We mould parts and put together small assemblies for toy brands, and I want a product of our own on the lines: a palm-sized camera quadcopter that folds for the pocket, for teenagers flying indoors or in the garden on calm, dry days. Plan on 300,000 a year at no more than 12 dollars ex works for the aircraft with one battery pack. The toolroom is our bottleneck, so every different tool has to earn its place. We have injection and blow moulding, stamping, spring winding, printing and the usual joining benches. Around us are suppliers for machining, die casting, rubber, foam, wire, circuit boards, motors and cells.

Folded with its propellers on, it must fit a 90 x 90 x 40 mm pouch. Flying, it should stay within 150 mm square over the turning propellers, and it should weigh under 60 g. I want ten minutes of hovering from a pack, and at the end of the pack it must still lift 1.25 times its weight. It should hold its height when the sticks are let go and show which end is the front. The camera sends 1080p to a phone, sees at least 100 degrees, and can be set by finger from level to at least 25 degrees down.

It will be treated badly. Take 5 N up into each corner from a hard landing, and a 10 N thumb pushing on a corner that is already open. Opening a corner should take less than 2 N, but it must never fold in flight. No wires may show outside. The pack has to come out by hand without tools and pass IEC 62133. A dealer must be able to replace a dead motor with a screwdriver and no soldering. The handset, the USB charging lead and the clip-on propeller guards are separate jobs that will follow your airframe, so leave the guards something to hook onto.

## Design

**What ten minutes and 60 g leave**

The hover draws an estimated 13.5 W. Ten minutes of that is 2.25 Wh, or 610 mAh at 3.7 V, so I take a 650 mAh lithium polymer pouch, 22 x 40 x 8 mm and 14 g. The craft comes to about 52 g, or 13 g of lift per rotor. Spending the other 8 g on a bigger cell would not pay: lift at the end of the pack is an estimated 1.4 times the weight, and with the same thrust, 1.4 x 52/60 = 1.2 misses the target.

**Folding beside the waist**

Pods folded over or under the body would stack 25 mm of pod on 23 mm of body, 48 mm in a 40 mm pouch. So the arms swing level, and the body narrows to a waist about 30.5 mm wide to take the pods. The pivots stand on a 44 x 53 mm rectangle, with the rotors 21.5 mm out. The front arms fold back 110° and the rear arms forward 124°, which lays the pods side by side. The rear pods pass the waist by about 0.4 mm.

The propellers all run at one height. Folded, the two on each side are set parallel, 30° off the craft's length, and their centre lines lie 9.7 mm apart. The widest blade is 7.4 mm, so they clear.

**Motors and propellers**

Brushless motors would last longer, but each needs a three-phase drive, and 12 dollars also has to buy a camera and a radio. I use 7 x 16.5 mm coreless brushed motors, each switched by one transistor.

The 150 mm limit would allow a propeller of 34 mm radius. For the same lift, torque grows with radius. My 26.5 mm propeller needs an estimated 0.76 mN m at 17,700 rpm, so the larger one would need 0.76 x 34/26.5 = 0.98 against the motor's rated 0.8. That means a gear train in every pod. The smaller propeller goes straight on the shaft. Its 0.76 is an estimate only 5% under the rating, so it has to be measured.

At full throttle the speed reaches an estimated 21,800 rpm, and (21,800/17,700)² = 1.5 times the weight. That takes 0.76 x 1.5 = 1.14 mN m, a little over the motor's peak rating of 1.1, so the controller's limit of 1.8 A a motor must come down to about 1.7 A. That leaves 1.1/0.76 = 1.45 times the weight, to be tested. The 1.25 times that the brief asks takes 0.95.

**One arm for four corners**

Each arm is symmetrical about its length, so one arm tool and one cup tool serve every corner. Both pieces are moulded in ABS and drawn along the pod. The motor goes up into the arm from below, and the cup closes the pod, forms the foot and runs on under the beam as a cover for the leads. Cementing the two makes a closed box. Slots at the top of the pod let air reach the motor. The cup has none, because the motor's leads would show through them; the leads run up past the motor in a groove in the cup's wall. An eye outboard of the pod takes the guard.

A landing gives 5 N x 21.5 mm = 108 N mm at the pivot. The arm turns on a 3.4 mm post with bearings that span 5.65 mm, so the couple is at least 19 N at each end. The post stands on a 1 mm floor that shouldn't take that moment alone, so the pivot screw ties its top to the upper ear.

The thumb gives 10 x 21.5 = 215 N mm. Two dogs on the arm's root meet the ends of grooves in the upper ear at a mean radius of 3.35 mm. Each carries 32 N on 1.1 x 1.1 mm, about 27 MPa, where ABS yields near 40.

**A click that also takes up the play**

A ball and coil spring at each pivot would be eight loose pieces. One moulded acetal ring per pivot does the job: its two teeth click into notches under the root and press the arm up against the ear. Leaving a notch takes an estimated 20 N mm, or 20/21.5 = 0.9 N at the pod. A motor's reaction is about 1 N mm, so it can't fold the arm.

**Shells held by the pivots**

The body is two ABS mouldings with walls of about 1 mm. The bottom shell carries the posts, the battery tunnel and the boards. The four 1.7 mm pivot screws that hold the arms also hold the top shell, so it needs none of its own. The power button is a tongue cut from the roof.

**A battery that plugs itself in**

A loose pouch on a lead leaves a wire to pull. Here the cell sits in a welded ABS case that slides in from the tail and meets a three-pole connector at the front. At the present limit, peak draw is 4 x 1.8 A for the motors plus 0.6 A for the camera side, 7.8 A, so the connector is a 9 A type. A latch tongue on the lid holds the pack. A protection board on the cell opens on a short and on an empty or overfull cell.

**Camera under the nose**

The module sits in a two-part barrel between two cheeks. O-rings squeezed on its trunnions hold any angle, and stops give level to 30° down. A black polycarbonate plate trims the front.

**Boards and leads**

The flight board lies over the battery, directly under the button. It has the radio, the inertial sensor, a pressure sensor for height hold, a watchdog timer and the motor switches. The Wi-Fi board lies under the battery behind a belly grille that cools it. The grille ends under the board, because the aerial's wire, which runs on toward the tail, would show through a longer one. Two 3 mm lamps mark the nose.

Motor leads run inside the arm, round the post and through the ear to keyed plugs. Folding draws about 6 mm from a loop that has 8 mm to give. A fence keeps the loop out of the battery tunnel.

**Assembly and repair**

1. Screw the camera and its mount into the bottom shell, then tape in the Wi-Fi board.
2. Lay in the detent rings and drop the finished arms on their posts.
3. Screw down the flight board and plug in the leads.
4. Plug in the lamps, close the top shell and drive the pivot screws.
5. Press on the propellers and slide in the pack.

To replace a motor, the dealer pulls the pack, takes out four screws, lifts the top, unplugs one arm and fits another. The spare is a whole arm, because the cup is cemented on.

**Check against the brief**

- Folded size: met, 80 x 79 x 32 mm in a pouch of 90 x 90 x 40 mm, with the propellers set as above.
- Flying size: met, 134 x 128 mm in a 150 mm square.
- Mass: 52 g estimated, to be weighed.
- Hover: 0.65 Ah/3.7 A gives about 10.5 minutes, with no reserve. To be tested.
- Lift at the end of the pack: 1.4 estimated, to be tested.
- Height hold: to be tested.
- Camera: met, 1080p, 120° view for the 100° asked, level to 30° down for the 25° asked. The 1080p link to the phone and the friction that holds the angle are to be tested.
- Front marked, guard eye provided: met.
- No wires outside: missed. None lies outside, but with the arms folded the motor's leads can be glimpsed through a 1 mm slot in each arm's root. The leads swing through that slot, so the buyer must say before release whether it may stay. If not, a cover that lets them swing has to be worked out; the model has none. With the cup closed and the grille short, the heat of the motors and of the Wi-Fi board has to be tested before release.
- Opening force and staying open in flight: 0.9 N estimated, to be tested.
- Landing and thumb loads: to be tested on moulded parts.
- Pack out by hand, motor changed without soldering: met. The latch's force and life are to be tested.
- IEC 62133: to be tested.
- Cost: not costed, so the 12 dollars isn't shown until parts and labour have been added up. Brushed direct drive, shared arm tools and shared screws serve it.
- Volume and tooling: moulding suits 300,000 a year, and the arms need two tools, where left- and right-handed ones would need four. The craft has 13 different mouldings, and arms, cups and detent rings run to 1.2 million a year each, so cavities and toolroom time must be worked out.

Weak spots that stay open: brushes wear out, so the motors' life has to be measured before release. The rear arms must be folded before the front ones, or with them, which the instructions must say. The button's neck is very short, 0.45 mm, and 1 mm thick. A press bends it 5.3°, or 0.09 rad; taken there alone, that is 0.5 x 0.09/0.45 = 10% strain, where ABS yields near 2%. The neck must be made longer and thinner, and then its feel and life need testing. The controller's program must hold each motor to about 1.7 A, because a stall would draw about 4 A, and it must correct the rear current readings, which come out a sixth high. A program can hang and leave a blocked motor hot enough to burn someone, so the flight board has a watchdog timer that runs on its own clock. When the program hasn't answered for 0.1 s, it resets the controller, whose pins let go of the motor switches, and resistors turn all four off. That has to be tested with a motor blocked before release. Only pulling the pack truly disconnects it.

design.py (build123d, millimetres) builds the pieces and their assembly, and ends with product, the parts list, where each made piece names the folder of its shop programs. Its other words: bodies: what moves as one, the first standing still; joins: how the copies of a body hold; joints: a tree, each at 0 in the pose drawn; after: joints that move first; holds_by: the pair that keeps a setting, or hand, or load; flexible: thin and springy; stops: copies that meet at the end of a range; followers: pushed along until they touch; cables: drawn only; order: each copy with the way it comes from, and how far; show: about six seconds of the product at work; comes_out: pulls right out; bends: pressed aside as the other moves; limbs: a latch, tab or flap that bends as part of its piece; yearly: how many are made in a year; spec: the ratings, loads, sizes and flows of such a product; drives: what moves each axis; balances: it walks, flies, swims or balances. Part 1 of 2:

FILE: design.py
import functools
import math

from build123d import *

# The nose points to -y, the craft's left to +x; the feet stand on z = 0.

WALL = 1.0  # shells
THIN = 0.95  # ribs and small mouldings
DRAFT = 1.0
FINE_DRAFT = 0.6  # ribs, bosses and pockets
GAP = 0.05  # between mouldings that close on each other
PLAY = 0.1  # a side, between mouldings that slide or turn
LEAD_IN = 0.3
GATE_STUB = 0.5  # room for what a trimmed gate leaves

# Axes
PIVOT_X, PIVOT_Y = 22, 26.5
ARM_LENGTH, ARM_SWEEP = 21.5, 30
FOLD = {-1: 110, 1: 124}  # front, rear: the folded pods lie side by side
CAMERA_Y, CAMERA_Z = -32, 8.4
CAMERA_SET, CAMERA_TILT = 10, 30  # degrees down from level as set; whole travel
CORNERS = {"front left": (1, -1), "front right": (-1, -1), "rear left": (1, 1), "rear right": (-1, 1)}
PROP_ANGLE = {"front left": 65, "front right": 126, "rear left": 126, "rear right": 63}

# Levels of the body
BELLY_Z, BILGE_Z, WAIST_SEAM_Z, DECK_Z, ROOF_Z = 3.3, 6.3, 10.3, 14.2, 26.6
BASE_Z = 9.3  # where the plans of the top shell are given

# Plans: y of the front at the centre line, the left half from front to back, y of the back. A pair of points is an arc.
WAIST_X, WAIST_FRONT_Y, WAIST_BACK_Y = 15.3, -8.5, 16.8
SHOULDER_PLAN = (-43, [(17.4, -43), (18.4, -12.5), (11, -2.9)], -2.9)
TAIL_PLAN = (-14, [(WAIST_X, -14), (WAIST_X, WAIST_BACK_Y), (19.2, 21.7), ((17.7, 29.5), (12.9, 35.1))], 37.7)
NOSE_PLAN = (-40.9, [(10.2, -39.7), (22, -27.1), (22, 5)], 5)
NOSE_TOP_Z, NOSE_LEAN = 25, 6.5
NOSE_ROOM_PLAN = (-39.2, [(9.2, -38.1), (13.1, -33), (16.6, -29.7), (17.4, -12.9), (10.4, -3.8)], -3.8)
TAIL_ROOM_PLAN = (-14, [(14.3, -14), (14.3, 17.2), (16.8, 21), ((16.3, 28.8), (12.3, 34.3))], 36.7)
BELLY_FRONT_Y = -33
BELLY_ROWS = [  # z, half width, y where the side turns in, a point of that bend, its end, y of the tail
    (BELLY_Z, 12.4, 19, (11.3, 26.3), (8.3, 30.9), 31.8),
    (BILGE_Z, 15, 18, (13.5, 26.8), (10, 32.6), 34.2),
    (WAIST_SEAM_Z, 15.2, 19, (14.3, 27), (11.6, 33.5), 36.3),
    (DECK_Z, 15.28, 20, (14.9, 28), (12.8, 34.9), 37.5),
]
FLARE_DEPTH, FLARE_ANGLE = 3.6, 44
COLLAR = [(-29.6, DECK_Z), (-24.3, 5.5), (-23.6, BELLY_Z)]  # the front rim behind the camera, in side view

# Roof, chin and tail
ROOF_RADIUS, ROOF_PEAK_Y = 325, -2.3
CREASE_X, CROWN, WING_SLOPE = 10.5, 0.5, 0.21
SCALLOP = [(12, 28), (12.5, 24.6), (13.2, 23.4), (14.6, 22.8), (22, 22.2)]  # the cove along each side of the spine
SCALLOP_TOE_IN = 0.7
CHIN_CENTRE_Y, CHIN_RADIUS, CHIN_SLOPE = 3.8, 40, 58
TAIL_CENTRE_Y = 5.3
TAIL_ROUND = [(28.2, 25.3), (31.1, 22.6), (32.6, 17)]  # radius and height of the tail's rounding
EDGE_ROUND = 0.4
INNER_ROUND = 0.3
NOSE_GROOVE_X, NOSE_GROOVE_W, NOSE_GROOVE_Z0, NOSE_GROOVE_Z1 = 16.8, 0.2, 16.5, 22.5
DIMPLE_X, DIMPLE_Y, DIMPLE_D, DIMPLE_Z = 16.4, 24.4, 1.4, 22.35  # one on each hip
SIDE_LINE_W, SIDE_LINE_DEPTH = 0.25, 0.15  # carries the waist's seam on to the pry notch and round the tail

# Power button
BUTTON_W, BUTTON_L, BUTTON_SLOT, BUTTON_NECK = 8.9, 5.7, 0.45, 3
SYMBOL_D, SYMBOL_LINE, SYMBOL_DEPTH = 3.7, 0.3, 0.2
SWITCH_Y, SWITCH_SIZE, SWITCH_KNOB_D, SWITCH_KNOB_H, SWITCH_TRAVEL = -1.3, (3, 2.5, 1.2), 1.5, 0.4, 0.15
PLUNGER_D, PLUNGER_GAP = 1.6, 0.2  # the gap outlasts the scatter of shells, board and switch

# Headlights: T-1 lamps without a flange
LAMP_D, LAMP_LENGTH, LAMP_X, LAMP_TIP_Y, LAMP_Z = 3, 5.2, 13.2, -37.5, 19.2
LAMP_RIM_D, LAMP_RIM_DEPTH = 3.6, 0.3
LAMP_SEAT_R = LAMP_D / 2 + THIN
LAMP_BASE_Y, LAMP_LEG_PITCH, LAMP_LEG_L = LAMP_TIP_Y + LAMP_LENGTH, 2.54, 2

# Hinge ears
EAR_R, EAR_REACH = 5.2, 11
EAR_BOTTOM_Z, EAR_UNDER_Z, EAR_EDGE_Z, EAR_TOP_Z, EAR_FLAT_R = 12, 18.8, 20.7, 22, 2.5
TRAY_R, TRAY_Z = 4.2, 13  # the recess in a lower ear, where the detent spring lies
POST_D, POST_PLAY = 3.4, 0.05
PIVOT_SCREW, PIVOT_PILOT, COUNTERBORE_D, COUNTERBORE_Z = (1.7, 6), 1.35, 3.5, 19.8
SMALL_SCREW, SMALL_PILOT, BOSS_D = (1.4, 5), 1.1, 3
WIRE_PORT_W = 3.6
DOG_R0, DOG_R1, DOG_H, DOG_ANGLE = 2.8, 3.9, 1.1, 35  # two dogs on each root stop the fold in grooves of the upper ear

# Belly
GRILLE_SLOTS, GRILLE_PITCH, GRILLE_SLOT_W, GRILLE_Y0, GRILLE_Y1 = 9, 2.2, 1.25, -15, 9.2  # ends under the Wi-Fi board, whose aerial would show behind it
GRILLE_TIES = (-10.2, 10.2)
COLLAR_SEAM_Y, GRIP_W, GRIP_L, GRIP_RIBS = -19.2, 8, 3, 3
PRY_X, PRY_Y, PRY_Z, PRY_L, PRY_H = 14.5, -15.6, 9.3, 2.4, 1  # the notch for a fingernail
RAIL_X, GUIDE_X, GUIDE_T, GUIDES_Y, STOP_X = 11.4, 12.45, 1.2, (-5, 12), 9  # battery tunnel
GUIDE_RAMP, FENCE_X, FENCE_BACK_Y = (0.9, 1.6), 12.95, 29  # across and along; fences keep the motor leads out of the tunnel
ROOF_RAIL_X, ROOF_RAMP_Y, ROOF_RAMP_Z, SIDE_RAIL_Y = 3.8, 24.8, 23.6, -2.5  # rails that lead the battery in and hold it down
COMBS = {-1: (-17.9, 22.6), 1: (23.9, 21.25)}  # front, rear: y and z at which a fence grips a motor's leads
SHELF_BACK_Y = -26.7
GATE_SLOT_W, GATE_SLOT_AHEAD, GATE_SLOT_BEHIND = 2.4, 2.6, 1  # in the shelf, from the tilt axis: the gates on top of the barrel swing in it

# Arm and pod, along +x from the pivot
ROOT_R, ROOT_UNDER_Z, SLOT_SWEEP = 4, 17.3, 200  # the root, and the slot round its back by which the leads leave
ROOT_TOP_Z, SLEEVE_Z = EAR_UNDER_Z - GAP, TRAY_Z + PLAY
SLEEVE_D, CHAMBER_R, FUNNEL_X = 5.4, 3.1, 7  # the lower bearing; the room in which the leads pass the post, and its mouth
BEAM_W, BEAM_Z, BEAM_EAVE_Z, RIDGE_W, RIDGE_EDGE_Z, RIDGE_Z = 6.4, 15, 16.6, 1.4, 19.8, 20.15
KEEL_X, KEEL_W, KEEL_Z = 4.6, 4.8, 14.4  # the beam's chamfered underside
STEP_X0, STEP_X1 = 7.8, 8.9
COVER_W, COVER_T, DUCT_W, DUCT_TOP_Z = 4.3, 1.35, 2.2, 17.7  # lead channel
POD_R, BAND_R, BAND_TOP_Z, POD_TOP_Z, POD_HOLE_D = 4.55, 4.85, 18, 25.4, 3.6
VENT_W, VENT_R, VENT_CORNER, TOP_VENT_Z = 1.9, 3.2, 0.45, 20.9
LUG_W, LUG_R, LUG_BAR_Z = 4.6, 6.1, 16.4
CUP_BOTTOM_Z, HEEL_R, HEEL_Z, FOOT_R = 4.5, 2.8, 3, 1.5
PEG_X, PEG_D, PEG_Z = 14.7, 2.3, 11.8
LEAD_GROOVE_W, LEAD_GROOVE_R = 1.5, 4.25
MOTOR_LEAD_D, LEAD_D, LAMP_LEAD_D = 0.6, 0.5, 0.4  # over the insulation; the motors' are AWG 30

# Detent spring: a ring on two feet, whose two teeth press the root against the upper ear and click into notches under it.
# It presses with 1.5 N in a notch and 4.8 N between them; 20 N mm, or 0.9 N at the pod, turns an arm out of a notch.
SPRING_R0, SPRING_R1, SPRING_T, SPRING_Z = 2.85, 4.1, 0.8, 13.75
SPRING_TAIL_L, SPRING_TAIL_W, SPRING_FOOT = 7.2, 1.8, 0.9  # the tail keys it in the ear
SOLE_LAND, SOLE_RELIEF = 0.2, 0.3  # the feet rock on their outer edges, so that its whole length bends
TOOTH_R0, TOOTH_R1, TOOTH_W, TOOTH_TIP, NOTCH_DEPTH = 3, 3.95, 1.5, 0.2, 0.3
FLANK_ANGLE = 30  # of teeth and notches, from level
DETENT_PRELOAD = 0.2  # with the root against the upper ear
DETENT_LEAD = 2  # degrees by which a notch lies past its stop, so that the teeth press the arm onto it

# Coreless motor 716
MOTOR_D, MOTOR_L, SHAFT_D, SHAFT_OUT = 7, 16.5, 1, 5.4
RIB_H, RIB_CRUSH = 0.3, 0.2  # four sharp ribs in each half of the pod; how tight they are on the can's diameter at its ends
MOTOR_TOP_Z = POD_TOP_Z - THIN
MOTOR_Z = MOTOR_TOP_Z - MOTOR_L

# Propeller
HUB_R, HUB_Z, HUB_TOP_Z, BLADE_Z = 2.05, 25.9, 32.3, 28.4
HUB_BORE, HUB_PRESS = 1.1, 0.1  # three flats in the bore grip the shaft; on its diameter
BLADE_ROWS = [  # radius, width in plan, pitch angle
    (1, 3.2, 30), (4, 4.3, 28), (7, 5.4, 26), (10, 6.4, 24), (13, 7.1, 22), (16, 7.4, 20), (19, 7.3, 18),
    (21.5, 6.6, 17), (23.5, 5.6, 16), (25, 4.2, 15), (26, 2.6, 14), (26.5, 1, 14),
]
BLADE_T, BLADE_CAMBER = 0.78, 0.045  # so that it fills
BLADE_SECTION = [(-1, 0.45), (-0.93, 0.85), (-0.8, 1), (-0.4, 1), (0, 1), (0.4, 1), (0.8, 1), (0.93, 0.85), (1, 0.45)]  # place across, share of the thickness

# Camera, about its tilt axis
BARREL_R, BARREL_HALF, CHEEK_X, CHEEK_ROUND = 5.6, 8.15, 11.7, 1
SNOUT_BASE, SNOUT_FACE = (1.5, 15.9, 10.4), (7.2, 13.7, 7.6)  # distance from the axis, width, height
SNOUT_CORNER, SNOUT_BLEND, SNOUT_RIM = 1.7, 1.2, 0.25
PLATE_W, PLATE_H, PLATE_T, PLATE_CORNER, LENS_D = 12.4, 6.3, 1.1, 1.2, 3.2
PLATE_BEVEL = 25  # its edge, so that the rim round it fills
PLATE_GATE_X, GATE_POCKET_D = 4.5, 1.6  # the gate on its back, and the pocket that takes it
TRUNNION_D, TRUNNION_X, RING_CORD, RING_SQUEEZE = 3, 10.4, 1, 0.15
CAMERA_PIN_X, CAMERA_PIN_D, CAMERA_PIN_L = 5.9, 1.1, 1.8
STOP_LUG_X, STOP_LUG_W, STOP_LUG_Y, STOP_LUG_Z = 7.3, 1.3, 6.6, 1.7
RIBBON_W, RIBBON_Z = 12.9, 2.3  # passes the 12.5 end of a 24-way ribbon
SENSOR_W, SENSOR_Y0, SENSOR_Y1, LENS_TUBE_D = 8, -1.6, 1.2, 4.6
SENSOR_PLAY = 0.02  # a side, between the walls that keep the horizon level
MOUNT_SCREW_X, MOUNT_SCREW_Y = 10.1, -28.3

# Battery
CAP_X, CAP_Y, CAP_CORNER = 12.55, 29.5, 2.2
PACK_X, PACK_FRONT_Y, PACK_TOP_Z = 12.25, -19.5, 20.3
LID_T = 1.1
PACK_Z = WAIST_SEAM_Z - LID_T
CELL, CELL_Y = (22, 40, 8), -12.9  # pouch 802240
CELL_TAPE = (20, 30, 0.6)  # lifts the cell off the lid, and gives when it swells
CELL_Z = WAIST_SEAM_Z + CELL_TAPE[2]
PACK_NOSE = (1.2, 0.7)  # lead-in at its top front edge, along and down
TAB_W, TAB_Y = 8.6, 38.1  # the latch's tab
TAB_LIP, TAB_WALL_Y, TAB_WALL_T, TAB_TOP_Z = 1, 35.8, 1.2, 12.5  # a lip under it, by which a thumb lifts it and draws the battery, and a wall above
LATCH_ROOT_Y = CELL_Y + CELL[1] + 0.15  # the tongue and its slits lie behind the cell
LATCH_T, LATCH_SLIT, CATCH_Y, CATCH_GAP, BARB = 1, 0.6, 33.8, 0.25, 0.7  # 4 N on the lip frees it
POWER_PITCH, POWER_PIN_D, POWER_Z, POWER_BODY = 2, 1, 17.7, (6.6, 4, 3.2)  # three poles: plus, thermistor, minus

# Boards
BOARD_T, SCREW_HOLE, PIN_HOLE = 0.8, 1.6, 1
FLIGHT_Z, FLIGHT_X, FLIGHT_Y0, FLIGHT_Y1 = 20.9, 11.5, -25.5, 18.5
FLIGHT_EAR_X = 5.5  # two ears floor the rear motors' leads as far as the combs
FLIGHT_SCREW_X, FLIGHT_SCREW_Y, FLIGHT_TAB_X, TAB_L = 14.5, -14, 13.8, 4.4
WIFI_X, WIFI_Y0, WIFI_Y1, BOARD_TAPE, BOARD_TAPES_Y = 10.6, -19, 11, (20, 6, 2), (-6.4, 6.4)  # the rear tape screens the aerial from the grille
WIFI_Z = BELLY_Z + WALL + BOARD_TAPE[2]
TAPE_SQUEEZE = 0.4  # the Wi-Fi board is pressed so far into its tapes before it meets the grille's ties
GUARD_W, GUARD_H, GUARD_Y = 21.6, 7.8, -14.7
GUARD_Z = POWER_Z - 2.3
CELL_TAB_X, CELL_TAB_W, BULKHEAD_X = 7.5, 3, 5
SOCKET_PITCH, SOCKET_L, SOCKET_H = 1.2, 4.5, 1.5  # Molex Pico-EZmate 78171
MOTOR_SOCKETS = {"front left": (8.4, -17.1, 90), "front right": (-8.4, -17.1, -90), "rear left": (8, 15.4, 180), "rear right": (-8, 15.4, 180)}
LAMP_SOCKET, LINK_SOCKET, WIFI_SOCKET = (7, -22.9, 0), (-7.2, -22.9, 0), (-6, -13.4, 0)  # x, y, turn; the leads leave toward -y at 0; the last hangs under its board
HEADER_Y = PACK_FRONT_Y - 0.2 - POWER_BODY[1] / 2
RIBBON_SOCKET_Y = -14.3  # its mouth is at the front edge, with 7 mm free before it
BARO_AT, SENSOR_FOAM, FOAM_CORNER, FOAM_LAND_Z = (7.3, 4.2), (5, 5, 3), 0.5, 25
FLIGHT_AERIAL, WIFI_AERIAL = (-10.1, 8.9), (-8.6, 9)
WATCHDOG_AT, WATCHDOG_SIZE = (0, 8), (2.9, 2.8, 1.45)  # over its legs


# ---------------------------------------------------------------- outlines and shared forms


def sin(degrees):
    return math.sin(math.radians(degrees))


def cos(degrees):
    return math.cos(math.radians(degrees))


def tan(degrees):
    return math.tan(math.radians(degrees))


def chain(points):
    """Edges through points; a pair of points is an arc through the first to the second."""
    edges, here = [], points[0]
    for step in points[1:]:
        if isinstance(step[0], tuple):
            edges.append(Edge.make_three_point_arc(here, *step))
            here = step[1]
        else:
            edges.append(Edge.make_line(here, step))
            here = step
    return edges, here


def profile(points, plane=Plane.XY):
    """The closed face through points, on that plane."""
    return plane * Face(Wire(chain([*points, points[0]])[0]))


def plan(front, half, back, grow=0):
    """A face that is symmetric about x = 0; its ends bow out to front and back."""
    edges, last = chain(half)
    edges += [e.mirror(Plane.YZ) for e in edges]
    for (x, y), middle in ((half[0], front), (last, back)):
        edges += chain([(x, y), (-x, y) if middle == y else ((0, middle), (-x, y))])[0]
    rim = Wire(edges)
    return Face(rim.offset_2d(grow, kind=Kind.INTERSECTION) if grow else rim)


def rectangle(x0, x1, y0, y1):
    return profile([(x0, y0), (x1, y0), (x1, y1), (x0, y1)])


def disc(diameter, x=0, y=0):
    return Pos(x, y) * Face(Wire.make_circle(diameter / 2))


def drafted(face, z0, z1, angle=FINE_DRAFT):
    """A prism that has the size of face at z0 and narrows toward z1."""
    rise = face.normal_at() * abs(z1 - z0)
    prism = Solid.extrude_taper(face, rise, angle) if angle else Solid.extrude(face, rise)
    return Pos(0, 0, z0) * (prism if (prism.center().Z > 0) == (z1 > z0) else prism.mirror(Plane.XY))


def block(x0, x1, y0, y1, z0, z1, angle=0):
    return drafted(rectangle(x0, x1, y0, y1), z0, z1, angle)


def across(points, x0, x1):
    """A side view (y, z) drawn out along x."""
    return Solid.extrude(profile(points, Plane.YZ.offset(x0)), Vector(x1 - x0, 0, 0))


def turned(points, y=0, sweep=360, facing=0):
    """A section (radius, z) turned about the upright through (0, y), over sweep degrees about the bearing facing."""
    return Pos(0, y) * Rot(0, 0, facing - sweep / 2 if sweep < 360 else facing) * Solid.revolve(profile(points, Plane.XZ), sweep, Axis.Z)


def both(shape):
    return [shape, shape.mirror(Plane.YZ)]


def pivot(sx, sy):
    """The place of an open arm."""
    return Location((sx * PIVOT_X, sy * PIVOT_Y, 0), (0, 0, math.degrees(math.atan2(sy * sin(ARM_SWEEP), sx * cos(ARM_SWEEP)))))


def spring_place(sx, sy):
    """The place of a detent spring: turned a little past the open arm."""
    return pivot(sx, sy) * Rot(0, 0, sx * sy * DETENT_LEAD)


def roof_height(y):
    return ROOF_Z - (y - ROOF_PEAK_Y) ** 2 / (2 * ROOF_RADIUS)


@functools.cache
def under_roof(depth):
    """All that lies depth or more under the crowned spine and its two sloping wings."""
    sections, wing_x = [], 30
    for y in (ROOF_PEAK_Y - 45, ROOF_PEAK_Y, ROOF_PEAK_Y + 45):
        top = roof_height(y) - depth
        eave = top - CROWN - WING_SLOPE * (wing_x - CREASE_X)
        points = [(-wing_x, 0), (wing_x, 0), (wing_x, eave), (CREASE_X, top - CROWN), ((0, top), (-CREASE_X, top - CROWN)), (-wing_x, eave)]
        sections.append(profile(points, Plane.XZ.offset(-y)).outer_wire())
    return Solid.make_loft(sections)


def scallops(depth):
    """The two coves beside the spine."""
    top, a, b, c, out = [(x - 0.9 * depth, z - 0.85 * depth) for x, z in SCALLOP]
    cove = Solid.extrude(profile([top, a, (b, c), out, (out[0], top[1])], Plane.XZ.offset(20)), Vector(0, 65, 0))
    return both(cove.rotate(Axis((SCALLOP[1][0], WAIST_FRONT_Y, 0), (0, 0, 1)), SCALLOP_TOE_IN))


def tail_rounding(depth):
    a, b, c = [(r - 0.85 * depth, z - 0.6 * depth) for r, z in TAIL_ROUND]
    return turned([a, (b, c), (40, c[1]), (40, 30), (a[0], 30)], TAIL_CENTRE_Y, 90, 90)


def under_chin(lift=0):
    """All that lies under the sloping chin, lifted by so much."""
    return turned([(CHIN_RADIUS - 10 / tan(CHIN_SLOPE), DECK_Z + lift - 10), (CHIN_RADIUS + 12 / tan(CHIN_SLOPE), DECK_Z + lift + 12), (60, DECK_Z + lift + 12), (60, DECK_Z + lift - 10)], CHIN_CENTRE_Y, 50, -90)


def under_seam(gap=0):
    """All that lies under the seam between the shells: low at the waist, at deck level by the ears."""
    y0, y1, lean = WAIST_FRONT_Y + gap, WAIST_BACK_Y - gap, 0.3
    return across([(-70, -20), (-70, DECK_Z), (y0, DECK_Z), (y0 + lean, WAIST_SEAM_Z), (y1 - lean, WAIST_SEAM_Z), (y1, DECK_Z), (70, DECK_Z), (70, -20)], -60, 60)


@functools.cache
def upper_skin():
    """The outside of the body above the seam, with the battery's end."""
    with BuildPart() as shoulders:
        add(drafted(plan(*SHOULDER_PLAN), BASE_Z, 30, DRAFT))
        add(drafted(plan(*NOSE_PLAN), NOSE_TOP_Z + 2, BASE_Z, NOSE_LEAN), mode=Mode.INTERSECT)
    with BuildPart() as skin:
        add(drafted(plan(*TAIL_PLAN), BASE_Z, 30, DRAFT))
        add([*scallops(0), tail_rounding(0)], mode=Mode.SUBTRACT)
        add(shoulders.part)
        add(under_roof(0), mode=Mode.INTERSECT)
        fillet([e for e in skin.edges() if e.center().Y < WAIST_FRONT_Y - 0.2 and e.center().Z > DECK_Z], EDGE_ROUND)
        eaves = skin.edges().filter_by_position(Axis.Z, SCALLOP[-1][1], SCALLOP[-2][1]).filter_by_position(Axis.Y, 0, CAP_Y)
        fillet([e for e in eaves if abs(e.center().X) > SCALLOP[-2][0]], EDGE_ROUND)
    return skin.part


@functools.cache
def upper_room(depth=WALL):
    """The room inside the upper skin, depth under its outside."""
    grow = WALL - depth
    with BuildPart() as room:
        add(drafted(plan(*TAIL_ROOM_PLAN, grow), BASE_Z, 30, DRAFT))
        add([*scallops(depth), tail_rounding(depth)], mode=Mode.SUBTRACT)
        add(drafted(plan(*NOSE_ROOM_PLAN, grow), BASE_Z, 30, FINE_DRAFT))
        add(under_roof(depth), mode=Mode.INTERSECT)
        if depth == WALL:
            fillet([e for e in room.edges() if e.center().Y < 2 * WAIST_FRONT_Y and e.center().Z > DECK_Z], INNER_ROUND)
    return room.part


@functools.cache
def lower_form(depth=0):
    """The belly with its bilge, and the flares under the shoulders and hips; with depth, the room inside."""
    sections = []
    for k, (z, x, y, bend, end, tail) in enumerate(BELLY_ROWS):
        inset, lift = depth * (0.45, 1, 1, 1)[k], depth * (1, 0.45, 0, 0.5)[k]
        half = [(x - inset, BELLY_FRONT_Y), (x - inset, y), ((bend[0] - inset, bend[1] - inset / 4), (end[0] - 0.8 * inset, end[1] - 0.8 * inset))]
        sections.append(Pos(0, 0, z + lift) * plan(BELLY_FRONT_Y, half, tail - 1.1 * inset))
    with BuildPart() as form:
        loft(sections, ruled=True)
        inset = 1.4 * depth
        if depth:
            add(drafted(plan(*SHOULDER_PLAN, -inset + depth / 2 * tan(FLARE_ANGLE)), DECK_Z + depth / 2, DECK_Z - FLARE_DEPTH, FLARE_ANGLE))
        else:
            add(drafted(plan(*SHOULDER_PLAN, -2 * GAP), DECK_Z, DECK_Z - FLARE_DEPTH, FLARE_ANGLE))
            hip = TAIL_PLAN[1][1:]
            add(drafted(plan(hip[0][1], hip, TAIL_PLAN[2], -2 * GAP), DECK_Z, DECK_Z - FLARE_DEPTH, FLARE_ANGLE))
        (y0, z0), (y1, z1), (y2, z2) = [(y + 1.15 * depth, z) for y, z in COLLAR]
        add(across([(2 * y0 - y1, 2 * z0 - z1), (y1, z1), (2 * y2 - y1, 2 * z2 - z1), (-60, 0), (-60, 25)], -30, 30), mode=Mode.SUBTRACT)
    return form.part


def ear_outline(radius=EAR_R):
    return profile([(-EAR_REACH, -radius), (0, -radius), ((radius, 0), (0, radius)), (-EAR_REACH, radius)])


def arm_pocket(sy):
    """The room under a left ear through which the arm swings; its two flanks and the ends of the dogs' grooves are the stops."""
    way, fold, half, far = -sy, FOLD[sy], BEAM_W / 2 + 0.03, 13
    at = lambda along, side, angle: (along * cos(angle) - side * sin(angle), way * (along * sin(angle) + side * cos(angle)))
    fan = profile([at(0, -half, 0), at(far, -half, 0), at(far + 2, 0, fold / 2), at(far, half, fold), at(0, half, fold)])
    pieces = [drafted(face, DECK_Z - 0.5, EAR_UNDER_Z) for face in (fan, disc(2 * (ROOT_R + 2 * PLAY + 0.03)))]
    r0, r1, top = DOG_R0 - 1.5 * PLAY, DOG_R1 + 1.5 * PLAY, ROOT_TOP_Z + DOG_H + 1.5 * PLAY
    pieces += [turned([(r0, ROOT_TOP_Z), (r1, ROOT_TOP_Z), (r1, top), (r0, top)], 0, fold + DOG_ANGLE + 0.5, way * fold / 2 + side) for side in (90, -90)]
    port = block(WAIST_X - 1, PIVOT_X - 2, sy * PIVOT_Y - WIRE_PORT_W / 2, sy * PIVOT_Y + WIRE_PORT_W / 2, DECK_Z - 0.5, EAR_UNDER_Z, FINE_DRAFT)
    over_tail = block(-SPRING_TAIL_L - 0.5, -ROOT_R + 0.5, -SPRING_TAIL_W / 2 - 0.3, SPRING_TAIL_W / 2 + 0.3, DECK_Z - 0.5, SPRING_Z + SPRING_T + 0.3)
    return [*(pivot(1, sy) * p for p in pieces), port, spring_place(1, sy) * over_tail]


def cap_outline(grow=0):
    """The battery's end, in plan."""
    return plan(CAP_Y, [(CAP_X - CAP_CORNER, CAP_Y), (CAP_X, CAP_Y + CAP_CORNER), (CAP_X, 45)], 45, grow)


def battery_mouth(z0):
    """The opening of the tunnel at the tail."""
    return drafted(cap_outline(0.15), z0, 30)


def pilot_hole(x, y, top, screw, pilot, through):
    """The hole for a thread-forming screw that first passes through so much."""
    return drafted(disc(pilot + 0.03, x, y), top + 0.1, top - (screw[1] - through) - 0.6)


def lamp_seats(grow=0):
    """The blocks under the roof that hold the lamps."""
    r = LAMP_SEAT_R + grow
    return both(block(LAMP_X - r, LAMP_X + r, LAMP_TIP_Y, LAMP_BASE_Y + 0.07, ROOF_Z, LAMP_Z - r, FINE_DRAFT))


def lamp_holes(diameter=LAMP_D + GAP):
    return both(Solid.make_cylinder(diameter / 2, 12, Plane((LAMP_X, LAMP_BASE_Y + 1.6, LAMP_Z), z_dir=(0, -1, 0))))


# ---------------------------------------------------------------- body


@functools.cache
def make_top_shell():
    with BuildPart() as ear:
        add(drafted(ear_outline(), DECK_Z, EAR_EDGE_Z, DRAFT))
        edge_r = EAR_R - (EAR_EDGE_Z - DECK_Z) * tan(DRAFT)
        loft([Pos(0, 0, EAR_EDGE_Z) * ear_outline(edge_r), Pos(0, 0, EAR_TOP_Z) * ear_outline(EAR_FLAT_R)], ruled=True)
    rail_z = PACK_TOP_Z + PLAY
    with BuildPart() as fittings:  # ramped rails over the battery, ribs on the flight board, the foam's land and the lamps' seats
        for x, y0, y1, y2, z2 in ((ROOF_RAIL_X, FLIGHT_Y1 + 0.3, ROOF_RAMP_Y, CAP_Y - 0.3, ROOF_RAMP_Z), (FLIGHT_X + 0.15, SIDE_RAIL_Y, SIDE_RAIL_Y + 2, SIDE_RAIL_Y + 6, ROOF_RAMP_Z - 0.8)):
            add(both(block(x, x + THIN + 0.1, y0, y2, ROOF_Z, rail_z, FINE_DRAFT) - across([(y1, rail_z), (y2, z2), (y2, rail_z)], 0, WAIST_X)))
        add(Pos(*BARO_AT) * block(-SENSOR_FOAM[0] / 2, SENSOR_FOAM[0] / 2, -SENSOR_FOAM[1] / 2, SENSOR_FOAM[1] / 2, ROOF_Z, FOAM_LAND_Z))
        add(lamp_seats())
        add(both(block(GUIDE_X, WAIST_X, GUIDES_Y[1] - 0.55, GUIDES_Y[1] + 0.55, ROOF_Z, FLIGHT_Z + BOARD_T, FINE_DRAFT)))
        add(upper_room(WALL / 2), mode=Mode.INTERSECT)
    with BuildPart() as shell:
        add(upper_skin())
        for sy in (-1, 1):
            add(both(pivot(1, sy) * ear.part))
        add(upper_room(), mode=Mode.SUBTRACT)
        add([under_seam(GAP), under_chin(), battery_mouth(BASE_Z)], mode=Mode.SUBTRACT)
        for sy in (-1, 1):
            add([side for part in arm_pocket(sy) for side in both(part)], mode=Mode.SUBTRACT)
        add(fittings.part)
        add(lamp_holes(), mode=Mode.SUBTRACT)
        add([rim - Pos(0, LAMP_RIM_DEPTH) * upper_skin() for rim in lamp_holes(LAMP_RIM_D)], mode=Mode.SUBTRACT)
        add(both(drafted(disc(DIMPLE_D, DIMPLE_X, DIMPLE_Y), DIMPLE_Z + 0.4, DIMPLE_Z, 30)), mode=Mode.SUBTRACT)
        groove = block(NOSE_GROOVE_X - NOSE_GROOVE_W / 2, NOSE_GROOVE_X + NOSE_GROOVE_W / 2, -45, -PIVOT_Y, NOSE_GROOVE_Z0, NOSE_GROOVE_Z1)
        add(both(groove - Pos(0, NOSE_GROOVE_W) * upper_skin()), mode=Mode.SUBTRACT)
        with Locations(Plane.XY.offset(EAR_TOP_Z)), GridLocations(2 * PIVOT_X, 2 * PIVOT_Y, 2, 2):
            CounterBoreHole(PIVOT_SCREW[0] / 2 + PLAY, COUNTERBORE_D / 2, EAR_TOP_Z - COUNTERBORE_Z)

        # The button: a tongue on a neck, with a plunger over the switch
        with BuildSketch(Plane.XY.offset(ROOF_Z - 2)):
            SlotOverall(BUTTON_W, BUTTON_L)
            SlotOverall(BUTTON_W - 2 * BUTTON_SLOT, BUTTON_L - 2 * BUTTON_SLOT, mode=Mode.SUBTRACT)
            with Locations((0, BUTTON_L / 2)):
                Rectangle(BUTTON_NECK, 2, mode=Mode.SUBTRACT)
        extrude(amount=3, mode=Mode.SUBTRACT)
        add(drafted(disc(PLUNGER_D, 0, SWITCH_Y), ROOF_Z - WALL / 2, FLIGHT_Z + BOARD_T + SWITCH_SIZE[2] + SWITCH_KNOB_H + PLUNGER_GAP, DRAFT))
        with BuildSketch(Plane.XY.offset(ROOF_Z - SYMBOL_DEPTH)):
            Circle(SYMBOL_D / 2)
            Circle(SYMBOL_D / 2 - SYMBOL_LINE, mode=Mode.SUBTRACT)
            with Locations((0, SYMBOL_D / 2)):
                Rectangle(SYMBOL_D / 2, SYMBOL_D / 2, mode=Mode.SUBTRACT)
            with Locations((0, SYMBOL_D / 6)):
                Rectangle(SYMBOL_LINE, SYMBOL_D / 2 + SYMBOL_LINE)
        extrude(amount=1, mode=Mode.SUBTRACT)
    return shell.part


def spring_outline(grow=0):
    """The detent spring in plan: a ring with a tail toward the body; with grow, its tray, which also takes the gate at the tail's end."""
    return disc(2 * (TRAY_R if grow else SPRING_R1)) + rectangle(-SPRING_TAIL_L - (GATE_STUB if grow else 0), 0, -SPRING_TAIL_W / 2 - grow, SPRING_TAIL_W / 2 + grow)


def lead_comb(sy):
    """Two fingers on a left fence, between which a motor's leads are pressed."""
    (y, z), grip = COMBS[sy], MOTOR_LEAD_D - 0.02
    with BuildPart() as comb:
        add(block(FENCE_X + 0.17, WAIST_X - WALL - 0.22, y - grip - THIN, y + grip + THIN, FLIGHT_Z - 0.5, z + 0.45))
        add(across([(y - grip, z - 0.35), (y + grip, z - 0.35), (y + grip, z + 0.25), (y + grip + 0.2, z + 0.45), (y - grip - 0.2, z + 0.45), (y - grip, z + 0.25)], 0, WAIST_X), mode=Mode.SUBTRACT)
    return comb.part


def camera_window():
    """The opening between the jambs in which the camera mount sits."""
    return block(-CHEEK_X - 2 * PLAY, CHEEK_X + 2 * PLAY, -45, COLLAR[2][0], BELLY_Z - 1, DECK_Z, FINE_DRAFT)


def camera_port():
    """Takes the front wall away behind the window, down to the floor."""
    return block(-CHEEK_X - 2 * PLAY, CHEEK_X + 2 * PLAY, COLLAR[2][0] - 2, COLLAR[2][0] + 2, DECK_Z, BELLY_Z + WALL, FINE_DRAFT)


def pry_notch():
    return block(PRY_X, 50, PRY_Y - PRY_L / 2, PRY_Y + PRY_L / 2, PRY_Z - PRY_H / 2, PRY_Z + PRY_H / 2)


def side_line():
    """The fine groove that carries the waist's seam on, ahead of it and behind it."""
    z0, z1 = WAIST_SEAM_Z - SIDE_LINE_W, WAIST_SEAM_Z
    _, x, y, bend, end, tail = BELLY_ROWS[2]
    inside = drafted(plan(BELLY_FRONT_Y, [(x, BELLY_FRONT_Y), (x, y), (bend, end)], tail, -SIDE_LINE_DEPTH - GAP), z0, z1, 0)
    return [block(-20, 20, y0, y1, z0, z1) - inside for y0, y1 in ((PRY_Y + PRY_L / 2, WAIST_FRONT_Y + 0.3), (WAIST_BACK_Y - 0.3, CAP_Y + 2))]


def tunnel_sill():
    """The part of the tunnel's mouth that lies in the bottom shell."""
    return block(-CAP_X - 0.2, CAP_X + 0.2, CAP_Y - 3, 45, DECK_Z + 1, PACK_Z - PLAY, FINE_DRAFT)


@functools.cache
def make_bottom_shell():
    floor_z, rail_z, jamb_x = BELLY_Z + WALL, PACK_Z - PLAY, CHEEK_X + PLAY
    with BuildPart() as fittings:
        add(both(block(RAIL_X - 0.55, RAIL_X + 0.55, PACK_FRONT_Y - 0.5, CAP_Y + 2, BELLY_Z, rail_z, FINE_DRAFT)))
        add(both(block(STOP_X + 0.5, WAIST_X, PACK_FRONT_Y - 1.3, PACK_FRONT_Y - PLAY, BELLY_Z, DECK_Z - 1, FINE_DRAFT)))
        add(both(block(PRY_X - 1.15, WAIST_X, PRY_Y - PRY_L / 2 - 1.15, FLIGHT_SCREW_Y, BELLY_Z, PRY_Z + PRY_H / 2 + 1.1, FINE_DRAFT)))
        add(both(block(jamb_x - 0.5, jamb_x + WALL + 0.3, BELLY_FRONT_Y, COLLAR[2][0] + WALL, BELLY_Z, DECK_Z, FINE_DRAFT)))
        for y0, y1, top in ((PACK_FRONT_Y - 1.6, PRY_Y, PRY_Z + PRY_H / 2 + 1.1), (GUIDES_Y[1], FENCE_BACK_Y - 0.2, WAIST_SEAM_Z - 0.1), (WAIST_BACK_Y + 0.1, FENCE_BACK_Y - 0.2, DECK_Z)):
            add(both(block(FENCE_X + 0.6, WAIST_X + 0.5, y0, y1, BELLY_Z, top, FINE_DRAFT)))
        add(block(-TAB_W / 2, TAB_W / 2, CATCH_Y, 40, BELLY_Z, rail_z, FINE_DRAFT))
        add(block(-GRIP_W / 2 - 1, GRIP_W / 2 + 1, COLLAR_SEAM_Y - 0.5, GRILLE_Y0 - 0.3, floor_z - 0.2, floor_z + 0.25, 0))
        for y in GRILLE_TIES:
            add(block(-RAIL_X, RAIL_X, y - WALL / 2, y + WALL / 2, floor_z - 0.2, WIFI_Z - TAPE_SQUEEZE, FINE_DRAFT))
        add(lower_form(WALL / 2), mode=Mode.INTERSECT)
    with BuildPart() as posts:  # they guide and stop the battery and carry the flight board
        outer_x, (ramp_x, ramp_y) = WAIST_X - WALL - GAP, GUIDE_RAMP
        add(both(block(STOP_X, FENCE_X + 0.6, PACK_FRONT_Y - 1.7, PACK_FRONT_Y + GAP, BELLY_Z, FLIGHT_Z, FINE_DRAFT)))
        for y0, y1 in ((PACK_FRONT_Y - 1.6, FLIGHT_SCREW_Y), (GUIDES_Y[1], FENCE_BACK_Y)):
            add(both(block(FENCE_X, outer_x, y0, y1, BILGE_Z - 2, FLIGHT_Z, FINE_DRAFT)))
        for y, top in zip(GUIDES_Y, (DECK_Z + 2, FLIGHT_Z)):
            x, y0, y1 = GUIDE_X - 0.05, y - GUIDE_T / 2, y + GUIDE_T / 2
            add(both(drafted(profile([(x, y0), (outer_x, y0), (outer_x, y1 + ramp_y), (x + ramp_x, y1 + ramp_y), (x, y1)]), BILGE_Z - 2, top)))
            add(both(block(GUIDE_X + 0.5, WAIST_X, y - GUIDE_T / 2 + 0.1, y + GUIDE_T / 2 - 0.1, BILGE_Z - 2, WAIST_SEAM_Z - 0.1, FINE_DRAFT)))
        add(both(drafted(disc(BOSS_D + 0.4, FLIGHT_SCREW_X, FLIGHT_SCREW_Y), BILGE_Z - 2, FLIGHT_Z)))
        add(block(-30, 30, -30, 30, 0, DECK_Z) - lower_form(WALL / 2), mode=Mode.SUBTRACT)
    with BuildPart() as chin:  # the chin, and the shelf from which the camera hangs
        add(drafted(plan(*NOSE_ROOM_PLAN, -3 * GAP), DECK_Z, ROOF_Z, FINE_DRAFT))
        add(block(-30, 30, -50, 0, DECK_Z + THIN, 30) - under_chin(THIN / cos(CHIN_SLOPE)), mode=Mode.SUBTRACT)
        add([under_chin(), block(-30, 30, SHELF_BACK_Y, 10, 0, 30)], mode=Mode.SUBTRACT)
        add(both(block(jamb_x + THIN, 30, COLLAR[0][0] + WALL, 10, 0, 30)), mode=Mode.SUBTRACT)
        add(lamp_seats(PLAY), mode=Mode.SUBTRACT)  # its corners pass under the lamps' seats
        add(block(-GATE_SLOT_W / 2, GATE_SLOT_W / 2, CAMERA_Y - GATE_SLOT_AHEAD, CAMERA_Y + GATE_SLOT_BEHIND, DECK_Z + THIN, DECK_Z, DRAFT), mode=Mode.SUBTRACT)
    with BuildPart() as post:  # an arm turns on it
        tip_r = POST_D / 2 - (EAR_UNDER_Z - TRAY_Z) * tan(FINE_DRAFT)
        add(turned([(0, TRAY_Z), (POST_D / 2, TRAY_Z), (tip_r, EAR_UNDER_Z - LEAD_IN), (tip_r - LEAD_IN / 2, EAR_UNDER_Z), (0, EAR_UNDER_Z)]))
    with BuildPart() as finger:  # closes a trunnion's seat
        add(block(TRUNNION_X - THIN, TRUNNION_X, CAMERA_Y - TRUNNION_D / 2, CAMERA_Y + TRUNNION_D / 2, DECK_Z + 0.1, CAMERA_Z + 1, FINE_DRAFT))
        with Locations((TRUNNION_X, CAMERA_Y, CAMERA_Z)):
            Cylinder(TRUNNION_D / 2 + PLAY, 4, rotation=(0, 90, 0), mode=Mode.SUBTRACT)
    with BuildPart() as lamp_stop:  # stands between a lamp's legs and takes a knock on its tip
        y0, y1, top = LAMP_BASE_Y + GAP, LAMP_BASE_Y + 2.3, LAMP_Z + 1
        add(block(LAMP_X - 0.55, LAMP_X + 0.55, y0, y1, DECK_Z + THIN / 2, top, FINE_DRAFT))
        add(across([(y0, top - 1), (y0 + 0.6, top), (y0, top)], 0, WAIST_X), mode=Mode.SUBTRACT)
    with BuildPart() as shell:
        add(lower_form())
        for sy in (-1, 1):
            add(both(pivot(1, sy) * drafted(ear_outline(), DECK_Z, EAR_BOTTOM_Z, DRAFT)))
        add(lower_form(WALL), mode=Mode.SUBTRACT)
        add(under_seam(), mode=Mode.INTERSECT)
        add(tunnel_sill(), mode=Mode.SUBTRACT)
        add(side_line(), mode=Mode.SUBTRACT)

        # The grille, the seam of the collar and the ribbed grip
        with BuildSketch(Plane.XY.offset(BELLY_Z - 1)):
            with Locations((0, (GRILLE_Y0 + GRILLE_Y1) / 2)), GridLocations(GRILLE_PITCH, 0, GRILLE_SLOTS, 1):
                Rectangle(GRILLE_SLOT_W, GRILLE_Y1 - GRILLE_Y0)
        extrude(amount=2 * WALL + 0.5, mode=Mode.SUBTRACT)
        add(block(-20, 20, COLLAR_SEAM_Y - 0.15, COLLAR_SEAM_Y + 0.15, 0, BILGE_Z) - Pos(0, 0, 0.2) * lower_form(), mode=Mode.SUBTRACT)
        with BuildSketch(Plane.XY.offset(BELLY_Z - 1)):
            with Locations((0, COLLAR_SEAM_Y + GRIP_L / 2 + 0.4)):
                with GridLocations(0, GRIP_L / GRIP_RIBS, 1, GRIP_RIBS):
                    Rectangle(GRIP_W - 2, GRIP_L / GRIP_RIBS / 2)
                with GridLocations(GRIP_W, 0, 2, 1):
                    Rectangle(0.6, GRIP_L)
        extrude(amount=1.25, mode=Mode.SUBTRACT)

        add([fittings.part, posts.part])
        add([camera_window(), camera_port(), *both(pry_notch())], mode=Mode.SUBTRACT)
        add([chin.part, *both(finger.part), *both(lamp_stop.part)])
        for sy in (-1, 1):
            add(both(lead_comb(sy)))
            add(both(spring_place(1, sy) * drafted(spring_outline(GAP), TRAY_Z, DECK_Z, 0)), mode=Mode.SUBTRACT)
        with GridLocations(2 * PIVOT_X, 2 * PIVOT_Y, 2, 2):
            add(post.part)
        for sy in (-1, 1):
            add(both(pilot_hole(PIVOT_X, sy * PIVOT_Y, EAR_UNDER_Z, PIVOT_SCREW, PIVOT_PILOT, COUNTERBORE_Z - EAR_UNDER_Z)), mode=Mode.SUBTRACT)
        add(both(pilot_hole(FLIGHT_SCREW_X, FLIGHT_SCREW_Y, FLIGHT_Z, SMALL_SCREW, SMALL_PILOT, BOARD_T)), mode=Mode.SUBTRACT)
        add(both(drafted(disc(SCREW_HOLE, MOUNT_SCREW_X, MOUNT_SCREW_Y), DECK_Z - 1, DECK_Z + 2, 0)), mode=Mode.SUBTRACT)
    return shell.part


# ---------------------------------------------------------------- arms and rotors


def vents(z_open, z_end):
    """Four slots in the wall of a pod, open toward z_open."""
    slot = block(VENT_R, POD_R + 0.8, -VENT_W / 2 - 0.05, VENT_W / 2 + 0.05, z_open, z_end, DRAFT)
    if z_open > z_end:
        slot = slot.fillet(VENT_CORNER, slot.edges().filter_by(Axis.X).group_by(Axis.Z)[0])
    return [Pos(ARM_LENGTH, 0) * Rot(0, 0, 90 * k) * slot for k in range(4)]


def pivot_bore():
    return drafted(disc(POST_D + 2 * POST_PLAY), TRAY_Z, EAR_UNDER_Z)


def motor_bore(mouth_z, seat_z, end_z):
    """From the mouth inward: a lead-in, a drafted length that clears the can, and what lies beyond its seat; less the crush ribs."""
    way, r, grip = math.copysign(1, seat_z - mouth_z), MOTOR_D / 2 + 0.02, (MOTOR_D - RIB_CRUSH) / 2
    wide, rib_l = r + abs(seat_z - mouth_z) * tan(FINE_DRAFT), abs(seat_z - mouth_z) - 2 * LEAD_IN
    crest = profile([(grip, 0), (grip + RIB_H, -RIB_H), (grip + RIB_H, RIB_H)], Plane.XY.offset(seat_z))
    beyond = [(r - abs(end_z - seat_z) * tan(2 * DRAFT), end_z)] if end_z != seat_z else []
    with BuildPart() as bore:
        add(turned([(0, mouth_z), (wide + LEAD_IN / 2, mouth_z), (wide, mouth_z + way * LEAD_IN), (r, seat_z), *beyond, (0, end_z)], facing=20))
        with PolarLocations(0, 4, 45):
            add(Solid.extrude(crest, Vector(tan(FINE_DRAFT), 0, -way) * rib_l), mode=Mode.SUBTRACT)
    return Pos(ARM_LENGTH, 0) * bore.part


def arm_underside():
    """The rebate for the cover, the duct for the leads, the chamber in which they pass the post, and the slot by which they leave."""
    low, cover_z, flare = BEAM_Z - 1, BEAM_Z + COVER_T, 70
    x, y = CHAMBER_R * cos(flare), CHAMBER_R * sin(flare)
    funnel = profile([(x, y), ((-CHAMBER_R, 0), (x, -y)), (FUNNEL_X, -DUCT_W / 2), (STEP_X1, -DUCT_W / 2), (STEP_X1, DUCT_W / 2), (FUNNEL_X, DUCT_W / 2)])
    return [
        block(0, ARM_LENGTH, -COVER_W / 2, COVER_W / 2, low, cover_z),
        drafted(disc(2 * (ROOT_R + GAP)), low, cover_z, 0),
        block(STEP_X1, ARM_LENGTH, -DUCT_W / 2, DUCT_W / 2, low, DUCT_TOP_Z),
        drafted(funnel, low, ROOT_UNDER_Z, 0),
        turned([(CHAMBER_R - 0.5, low), (ROOT_R + GAP, low), (ROOT_R + GAP, ROOT_UNDER_Z), (CHAMBER_R - 0.5, ROOT_UNDER_Z)], sweep=SLOT_SWEEP, facing=180),
    ]

@functools.cache
def make_arm():
    at_pod = Pos(ARM_LENGTH, 0)
    with BuildPart() as pod:
        add(turned([(0, BEAM_Z), (BAND_R, BEAM_Z), (BAND_R - 0.05, BAND_TOP_Z - 0.25), (POD_R, BAND_TOP_Z), (POD_R - 0.1, POD_TOP_Z), (0, POD_TOP_Z)], facing=45))
        fillet(pod.edges().sort_by(Axis.Z)[-1], EDGE_ROUND)
        # The eye that takes a propeller guard
        with BuildSketch(Plane.XZ):
            with BuildLine():
                Polyline((POD_R - 1, BEAM_Z), (LUG_R, BEAM_Z), (LUG_R, LUG_BAR_Z))
                TangentArc((LUG_R, LUG_BAR_Z), (POD_R, BAND_TOP_Z - 0.1), tangent=(0, 1))
                Polyline((POD_R, BAND_TOP_Z - 0.1), (POD_R - 1, BAND_TOP_Z - 0.1), (POD_R - 1, BEAM_Z))
            make_face()
        extrude(amount=LUG_W / 2, both=True)
        eye = LUG_W / 2 - THIN
        add([block(POD_R, LUG_R - THIN + 0.05, -eye, eye, BEAM_Z - 1, POD_TOP_Z), block(POD_R, LUG_R + 1, -eye, eye, LUG_BAR_Z, POD_TOP_Z)], mode=Mode.SUBTRACT)
    with BuildPart() as arm:
        half = BEAM_W / 2
        add(across([(-half, BEAM_Z), (half, BEAM_Z), (half, BEAM_EAVE_Z), (RIDGE_W / 2, RIDGE_EDGE_Z), ((0, RIDGE_Z), (-RIDGE_W / 2, RIDGE_EDGE_Z)), (-half, BEAM_EAVE_Z)], 0, ARM_LENGTH))
        with BuildSketch(Plane.XZ):
            Polygon((-1, ROOT_TOP_Z), (STEP_X0, ROOT_TOP_Z), (STEP_X1, RIDGE_Z + 0.1), (-1, RIDGE_Z + 0.1), align=None)
        extrude(amount=BEAM_W, both=True, mode=Mode.SUBTRACT)
        add(drafted(disc(2 * ROOT_R), BEAM_Z + COVER_T, ROOT_TOP_Z, 0))
        add(at_pod * pod.part)
        add(arm_underside(), mode=Mode.SUBTRACT)
        add(block(-ROOT_R - 1, -ROOT_R + GATE_STUB, -ROOT_R, ROOT_R, BEAM_Z, RIDGE_Z), mode=Mode.SUBTRACT)  # a flat sinks the gate clear of the ear
        with PolarLocations(0, 2, 90):
            add(turned([(DOG_R0, ROOT_TOP_Z), (DOG_R1, ROOT_TOP_Z), (DOG_R1, ROOT_TOP_Z + DOG_H), (DOG_R0, ROOT_TOP_Z + DOG_H)], sweep=DOG_ANGLE))
        add(pivot_bore(), mode=Mode.SUBTRACT)
        add(motor_bore(BEAM_Z, MOTOR_TOP_Z, MOTOR_TOP_Z), mode=Mode.SUBTRACT)
        with Locations((ARM_LENGTH, 0, POD_TOP_Z)):
            Hole(POD_HOLE_D / 2)
        add(vents(POD_TOP_Z + 0.5, TOP_VENT_Z), mode=Mode.SUBTRACT)
    return arm.part


@functools.cache
def make_motor_cup():
    at_pod, cover_z, floor_z = Pos(ARM_LENGTH, 0), BEAM_Z + COVER_T, CUP_BOTTOM_Z + THIN
    with BuildPart() as cup:
        heel = ((HEEL_R - 0.35, HEEL_Z + 0.5), (HEEL_R, CUP_BOTTOM_Z))
        toe = ((FOOT_R * cos(45), FOOT_R * (1 - sin(45))), (FOOT_R, FOOT_R))
        add(at_pod * turned([(0, 0), toe, (FOOT_R + 0.03, HEEL_Z), heel, (POD_R - 0.4, CUP_BOTTOM_Z), (POD_R - 0.1, CUP_BOTTOM_Z + 0.3), (POD_R + 0.05, BEAM_Z), (0, BEAM_Z)], facing=45))
        # A rib over the leads' groove keeps the wall whole
        add(block(ARM_LENGTH - LEAD_GROOVE_R - THIN, ARM_LENGTH, -LEAD_GROOVE_W / 2 - THIN, LEAD_GROOVE_W / 2 + THIN, BEAM_Z, CUP_BOTTOM_Z + 0.1, FINE_DRAFT))
        # The underside of the beam and of the root; its tongue is cemented into the arm's rebate, which closes both into one box
        add(across([(-BEAM_W / 2, BEAM_Z), (-KEEL_W / 2, KEEL_Z), (KEEL_W / 2, KEEL_Z), (BEAM_W / 2, BEAM_Z)], KEEL_X, ARM_LENGTH))
        with BuildSketch(Plane.XY.offset(BEAM_Z)):
            with Locations((ARM_LENGTH / 2, 0)):
                Rectangle(ARM_LENGTH, COVER_W - 2 * GAP)
            Circle(ROOT_R)
            with Locations((ARM_LENGTH, 0)):
                Circle(MOTOR_D / 2 + 0.3, mode=Mode.SUBTRACT)
        extrude(amount=COVER_T)
        add(turned([(0, SLEEVE_Z), (SLEEVE_D / 2 - 0.15, SLEEVE_Z), (SLEEVE_D / 2 - 0.02, SLEEVE_Z + 0.15), (SLEEVE_D / 2, BEAM_Z), (0, BEAM_Z)]))
        add([pivot_bore(), turned([(0, SLEEVE_Z), (POST_D / 2 + 0.2, SLEEVE_Z), (0, SLEEVE_Z + POST_D / 2 + 0.2)])], mode=Mode.SUBTRACT)
        # Notches for the detent spring: open, and folded either way at the front and at the rear
        half, run = TOOTH_TIP / 2, NOTCH_DEPTH / tan(FLANK_ANGLE)
        notch = across([(-half - run, BEAM_Z), (half + run, BEAM_Z), (half, BEAM_Z + NOTCH_DEPTH), (-half, BEAM_Z + NOTCH_DEPTH)], TOOTH_R0 - 0.2, ROOT_R + 0.15)
        clicks = [0, *(way * (fold + 2 * DETENT_LEAD) for fold in FOLD.values() for way in (1, -1))]
        add([Rot(0, 0, side + click) * notch for side in (90, -90) for click in clicks], mode=Mode.SUBTRACT)
        add(drafted(disc(PEG_D, PEG_X), BEAM_Z, PEG_Z, DRAFT))
        chamfer(cup.edges().filter_by_position(Axis.Z, PEG_Z, PEG_Z).filter_by(GeomType.CIRCLE), 0.2)
        add(motor_bore(BEAM_Z, MOTOR_Z, floor_z), mode=Mode.SUBTRACT)
        add(at_pod * turned([(0, HEEL_Z + THIN), (1, HEEL_Z + THIN), (HEEL_R - WALL, floor_z), (0, floor_z)]), mode=Mode.SUBTRACT)
        with BuildSketch(Plane.XY.offset(floor_z)):  # the motor stands on four ledges
            with Locations((ARM_LENGTH, 0)), PolarLocations(MOTOR_D / 2 - 0.3, 4, 45):
                Rectangle(1.2, WALL)
        extrude(amount=MOTOR_Z - floor_z)
        add(block(ARM_LENGTH - LEAD_GROOVE_R, ARM_LENGTH, -LEAD_GROOVE_W / 2, LEAD_GROOVE_W / 2, cover_z + 0.1, floor_z + LEAD_IN, FINE_DRAFT), mode=Mode.SUBTRACT)
        chamfer([e for e in cup.edges().filter_by(Axis.Y).group_by(Axis.Z)[-1] if abs(e.center().Y) < GAP and e.center().X > PEG_X], 2 * LEAD_IN)
    return cup.part


@functools.cache
def make_detent_spring():
    """As moulded: fitted, its teeth are pressed down by the preload."""
    seat_z = BEAM_Z + NOTCH_DEPTH - (TOOTH_R0 + TOOTH_R1) / 2 * sin(DETENT_LEAD) * tan(FLANK_ANGLE)
    tip_z, top_z, half = seat_z + GAP + DETENT_PRELOAD, SPRING_Z + SPRING_T, TOOTH_W / 2
    flank_z = tip_z - (half - TOOTH_TIP / 2) * tan(FLANK_ANGLE)
    with BuildPart() as spring:
        with BuildSketch(Plane.XY.offset(SPRING_Z)):
            add(spring_outline())
            Circle(SPRING_R0, mode=Mode.SUBTRACT)
        extrude(amount=SPRING_T)
        fillet(spring.edges().filter_by(Axis.Z).filter_by_position(Axis.X, -SPRING_R1, -SPRING_R0 - GAP), INNER_ROUND)
        for x, inward, width in ((SPRING_R1 - PLAY, -1, SPRING_FOOT), (-SPRING_TAIL_L, 1, SPRING_TAIL_W)):
            heel_x = x + inward * SPRING_FOOT
            foot = [(x, SPRING_Z), (x, TRAY_Z), (x + inward * SOLE_LAND, TRAY_Z), (heel_x, TRAY_Z + SOLE_RELIEF), (heel_x, SPRING_Z)]
            extrude(profile(foot, Plane.XZ), width / 2, both=True)
        with PolarLocations(0, 2, 90):
            add(across([(-half, top_z), (half, top_z), (half, flank_z), (TOOTH_TIP / 2, tip_z), (-TOOTH_TIP / 2, tip_z), (-half, flank_z)], TOOTH_R0, TOOTH_R1))
    return spring.part


def camber_line(width, angle, hand):
    """Trailing edge, middle and leading edge of a blade on +x; hand 1 turns anticlockwise from above."""
    rise = width / 2 * tan(angle)
    return (-hand * width / 2, BLADE_Z - rise), (0, BLADE_Z + BLADE_CAMBER * width), (hand * width / 2, BLADE_Z + rise)


def propeller(hand):
    sections = []
    for radius, width, angle in BLADE_ROWS:
        (y0, z0), (_, z1), (y2, z2) = camber_line(width, angle, hand)
        skins = []
        for way in (1, -1):
            points = [(radius, u * y2, z1 + u * (z2 - z0) / 2 - u * u * (z1 - BLADE_Z) + way * share * BLADE_T / 2 / cos(angle)) for u, share in BLADE_SECTION]
            skins.append(Edge.make_spline(points, parameters=[math.asin(u) for u, _ in BLADE_SECTION]))
        sections.append(Face(Wire([*skins, *(Edge.make_line(skins[0] @ end, skins[1] @ end) for end in (0, 1))])))
    with BuildPart() as blade:
        loft(sections)
    with BuildPart() as prop:
        dome_z = HUB_TOP_Z - HUB_R
        add(turned([(0, HUB_Z), (HUB_R, HUB_Z), (HUB_R, dome_z), ((HUB_R * cos(45), dome_z + HUB_R * sin(45)), (0, HUB_TOP_Z))], facing=90))
        with PolarLocations(0, 2):
            add(blade.part)
        grip = (SHAFT_D - HUB_PRESS) / 2
        with BuildSketch(Plane.XY.offset(HUB_Z)):
            Circle(HUB_BORE / 2)
            RegularPolygon(grip, 3, major_radius=False, mode=Mode.INTERSECT)
        extrude(amount=MOTOR_TOP_Z + SHAFT_OUT - HUB_Z, mode=Mode.SUBTRACT)
        add(turned([(0, HUB_Z), (grip + LEAD_IN, HUB_Z), (0, HUB_Z + grip + LEAD_IN)]), mode=Mode.SUBTRACT)
    return prop.part


@functools.cache
def make_propeller_a():
    return propeller(-1)


@functools.cache
def make_propeller_b():
    return propeller(1)


def make_motor_can():
    """Can, end cap, and the magnet on its sleeve with the two bushes."""
    r, bush = MOTOR_D / 2, SHAFT_D / 2 + 0.02
    with BuildPart() as can:
        add(turned([(0, 0), (r, 0), (r, MOTOR_L - 0.3), (r - 0.3, MOTOR_L), (1.3, MOTOR_L), (1.3, MOTOR_L + 0.6), (bush, MOTOR_L + 0.6), (bush, MOTOR_L - 1), (0.9, MOTOR_L - 1), (0.9, 6), (bush, 6), (bush, 4.4),
                    (2.4, 4.4), (2.4, MOTOR_L - 1.5), (1.3, MOTOR_L - 1.5), (1.3, MOTOR_L - 0.4), (r - 0.35, MOTOR_L - 0.4), (r - 0.35, 1.2), (0, 1.2)]))
    return can.part


def make_motor_rotor():
    """Shaft, commutator, disc and cup winding."""
    top = MOTOR_L + SHAFT_OUT
    with BuildPart() as rotor:
        add(turned([(0, 1.25), (SHAFT_D / 2, 1.25), (SHAFT_D / 2, 1.6), (0.9, 1.6), (0.9, 3.2), (3, 3.2), (3, MOTOR_L - 1.2), (2.55, MOTOR_L - 1.2), (2.55, 4.3), (SHAFT_D / 2, 4.3), (SHAFT_D / 2, top - 0.15), (SHAFT_D / 2 - 0.15, top), (0, top)]))
    return rotor.part


# ---------------------------------------------------------------- camera


def half_barrel(way, depth=0):
    """Half of the barrel, toward +y or -y; with depth, the room in it."""
    half = BARREL_HALF - 1.15 * depth
    with BuildPart() as barrel:
        Cylinder(BARREL_R - depth, 2 * half + 1, rotation=(0, 90, 0))
        add(Rot(-90 * way, 0, 0) * block(-half, half, -8, 8, 0, 8, DRAFT), mode=Mode.INTERSECT)
    return barrel.part


def snout(depth=0):
    """The box that carries the lens; with depth, the room in it."""
    (y0, w0, h0), (y1, w1, h1) = SNOUT_BASE, SNOUT_FACE
    share = 1 - bool(depth) * (PLATE_T + 1.2 * depth) / (y1 - y0)
    with BuildPart() as box:
        for t in (0, share):
            with BuildSketch(Plane.XZ.offset(y0 + t * (y1 - y0))):
                RectangleRounded(w0 + t * (w1 - w0) - 2 * depth, h0 + t * (h1 - h0) - 2.08 * depth, SNOUT_CORNER - depth)
        loft(ruled=True)
    return box.part


def half_trunnions(way):
    with BuildPart() as pins:
        Cylinder(TRUNNION_D / 2, 2 * TRUNNION_X, rotation=(0, 90, 0))
        chamfer(pins.edges().filter_by(GeomType.CIRCLE), 0.2)
        split(bisect_by=Plane.XZ, keep=Keep.TOP if way < 0 else Keep.BOTTOM)
    return pins.part


def along_y(diameter, x, y0, y1, angle=0):
    return Rot(-90, 0, 0) * drafted(disc(diameter, x), y0, y1, angle)
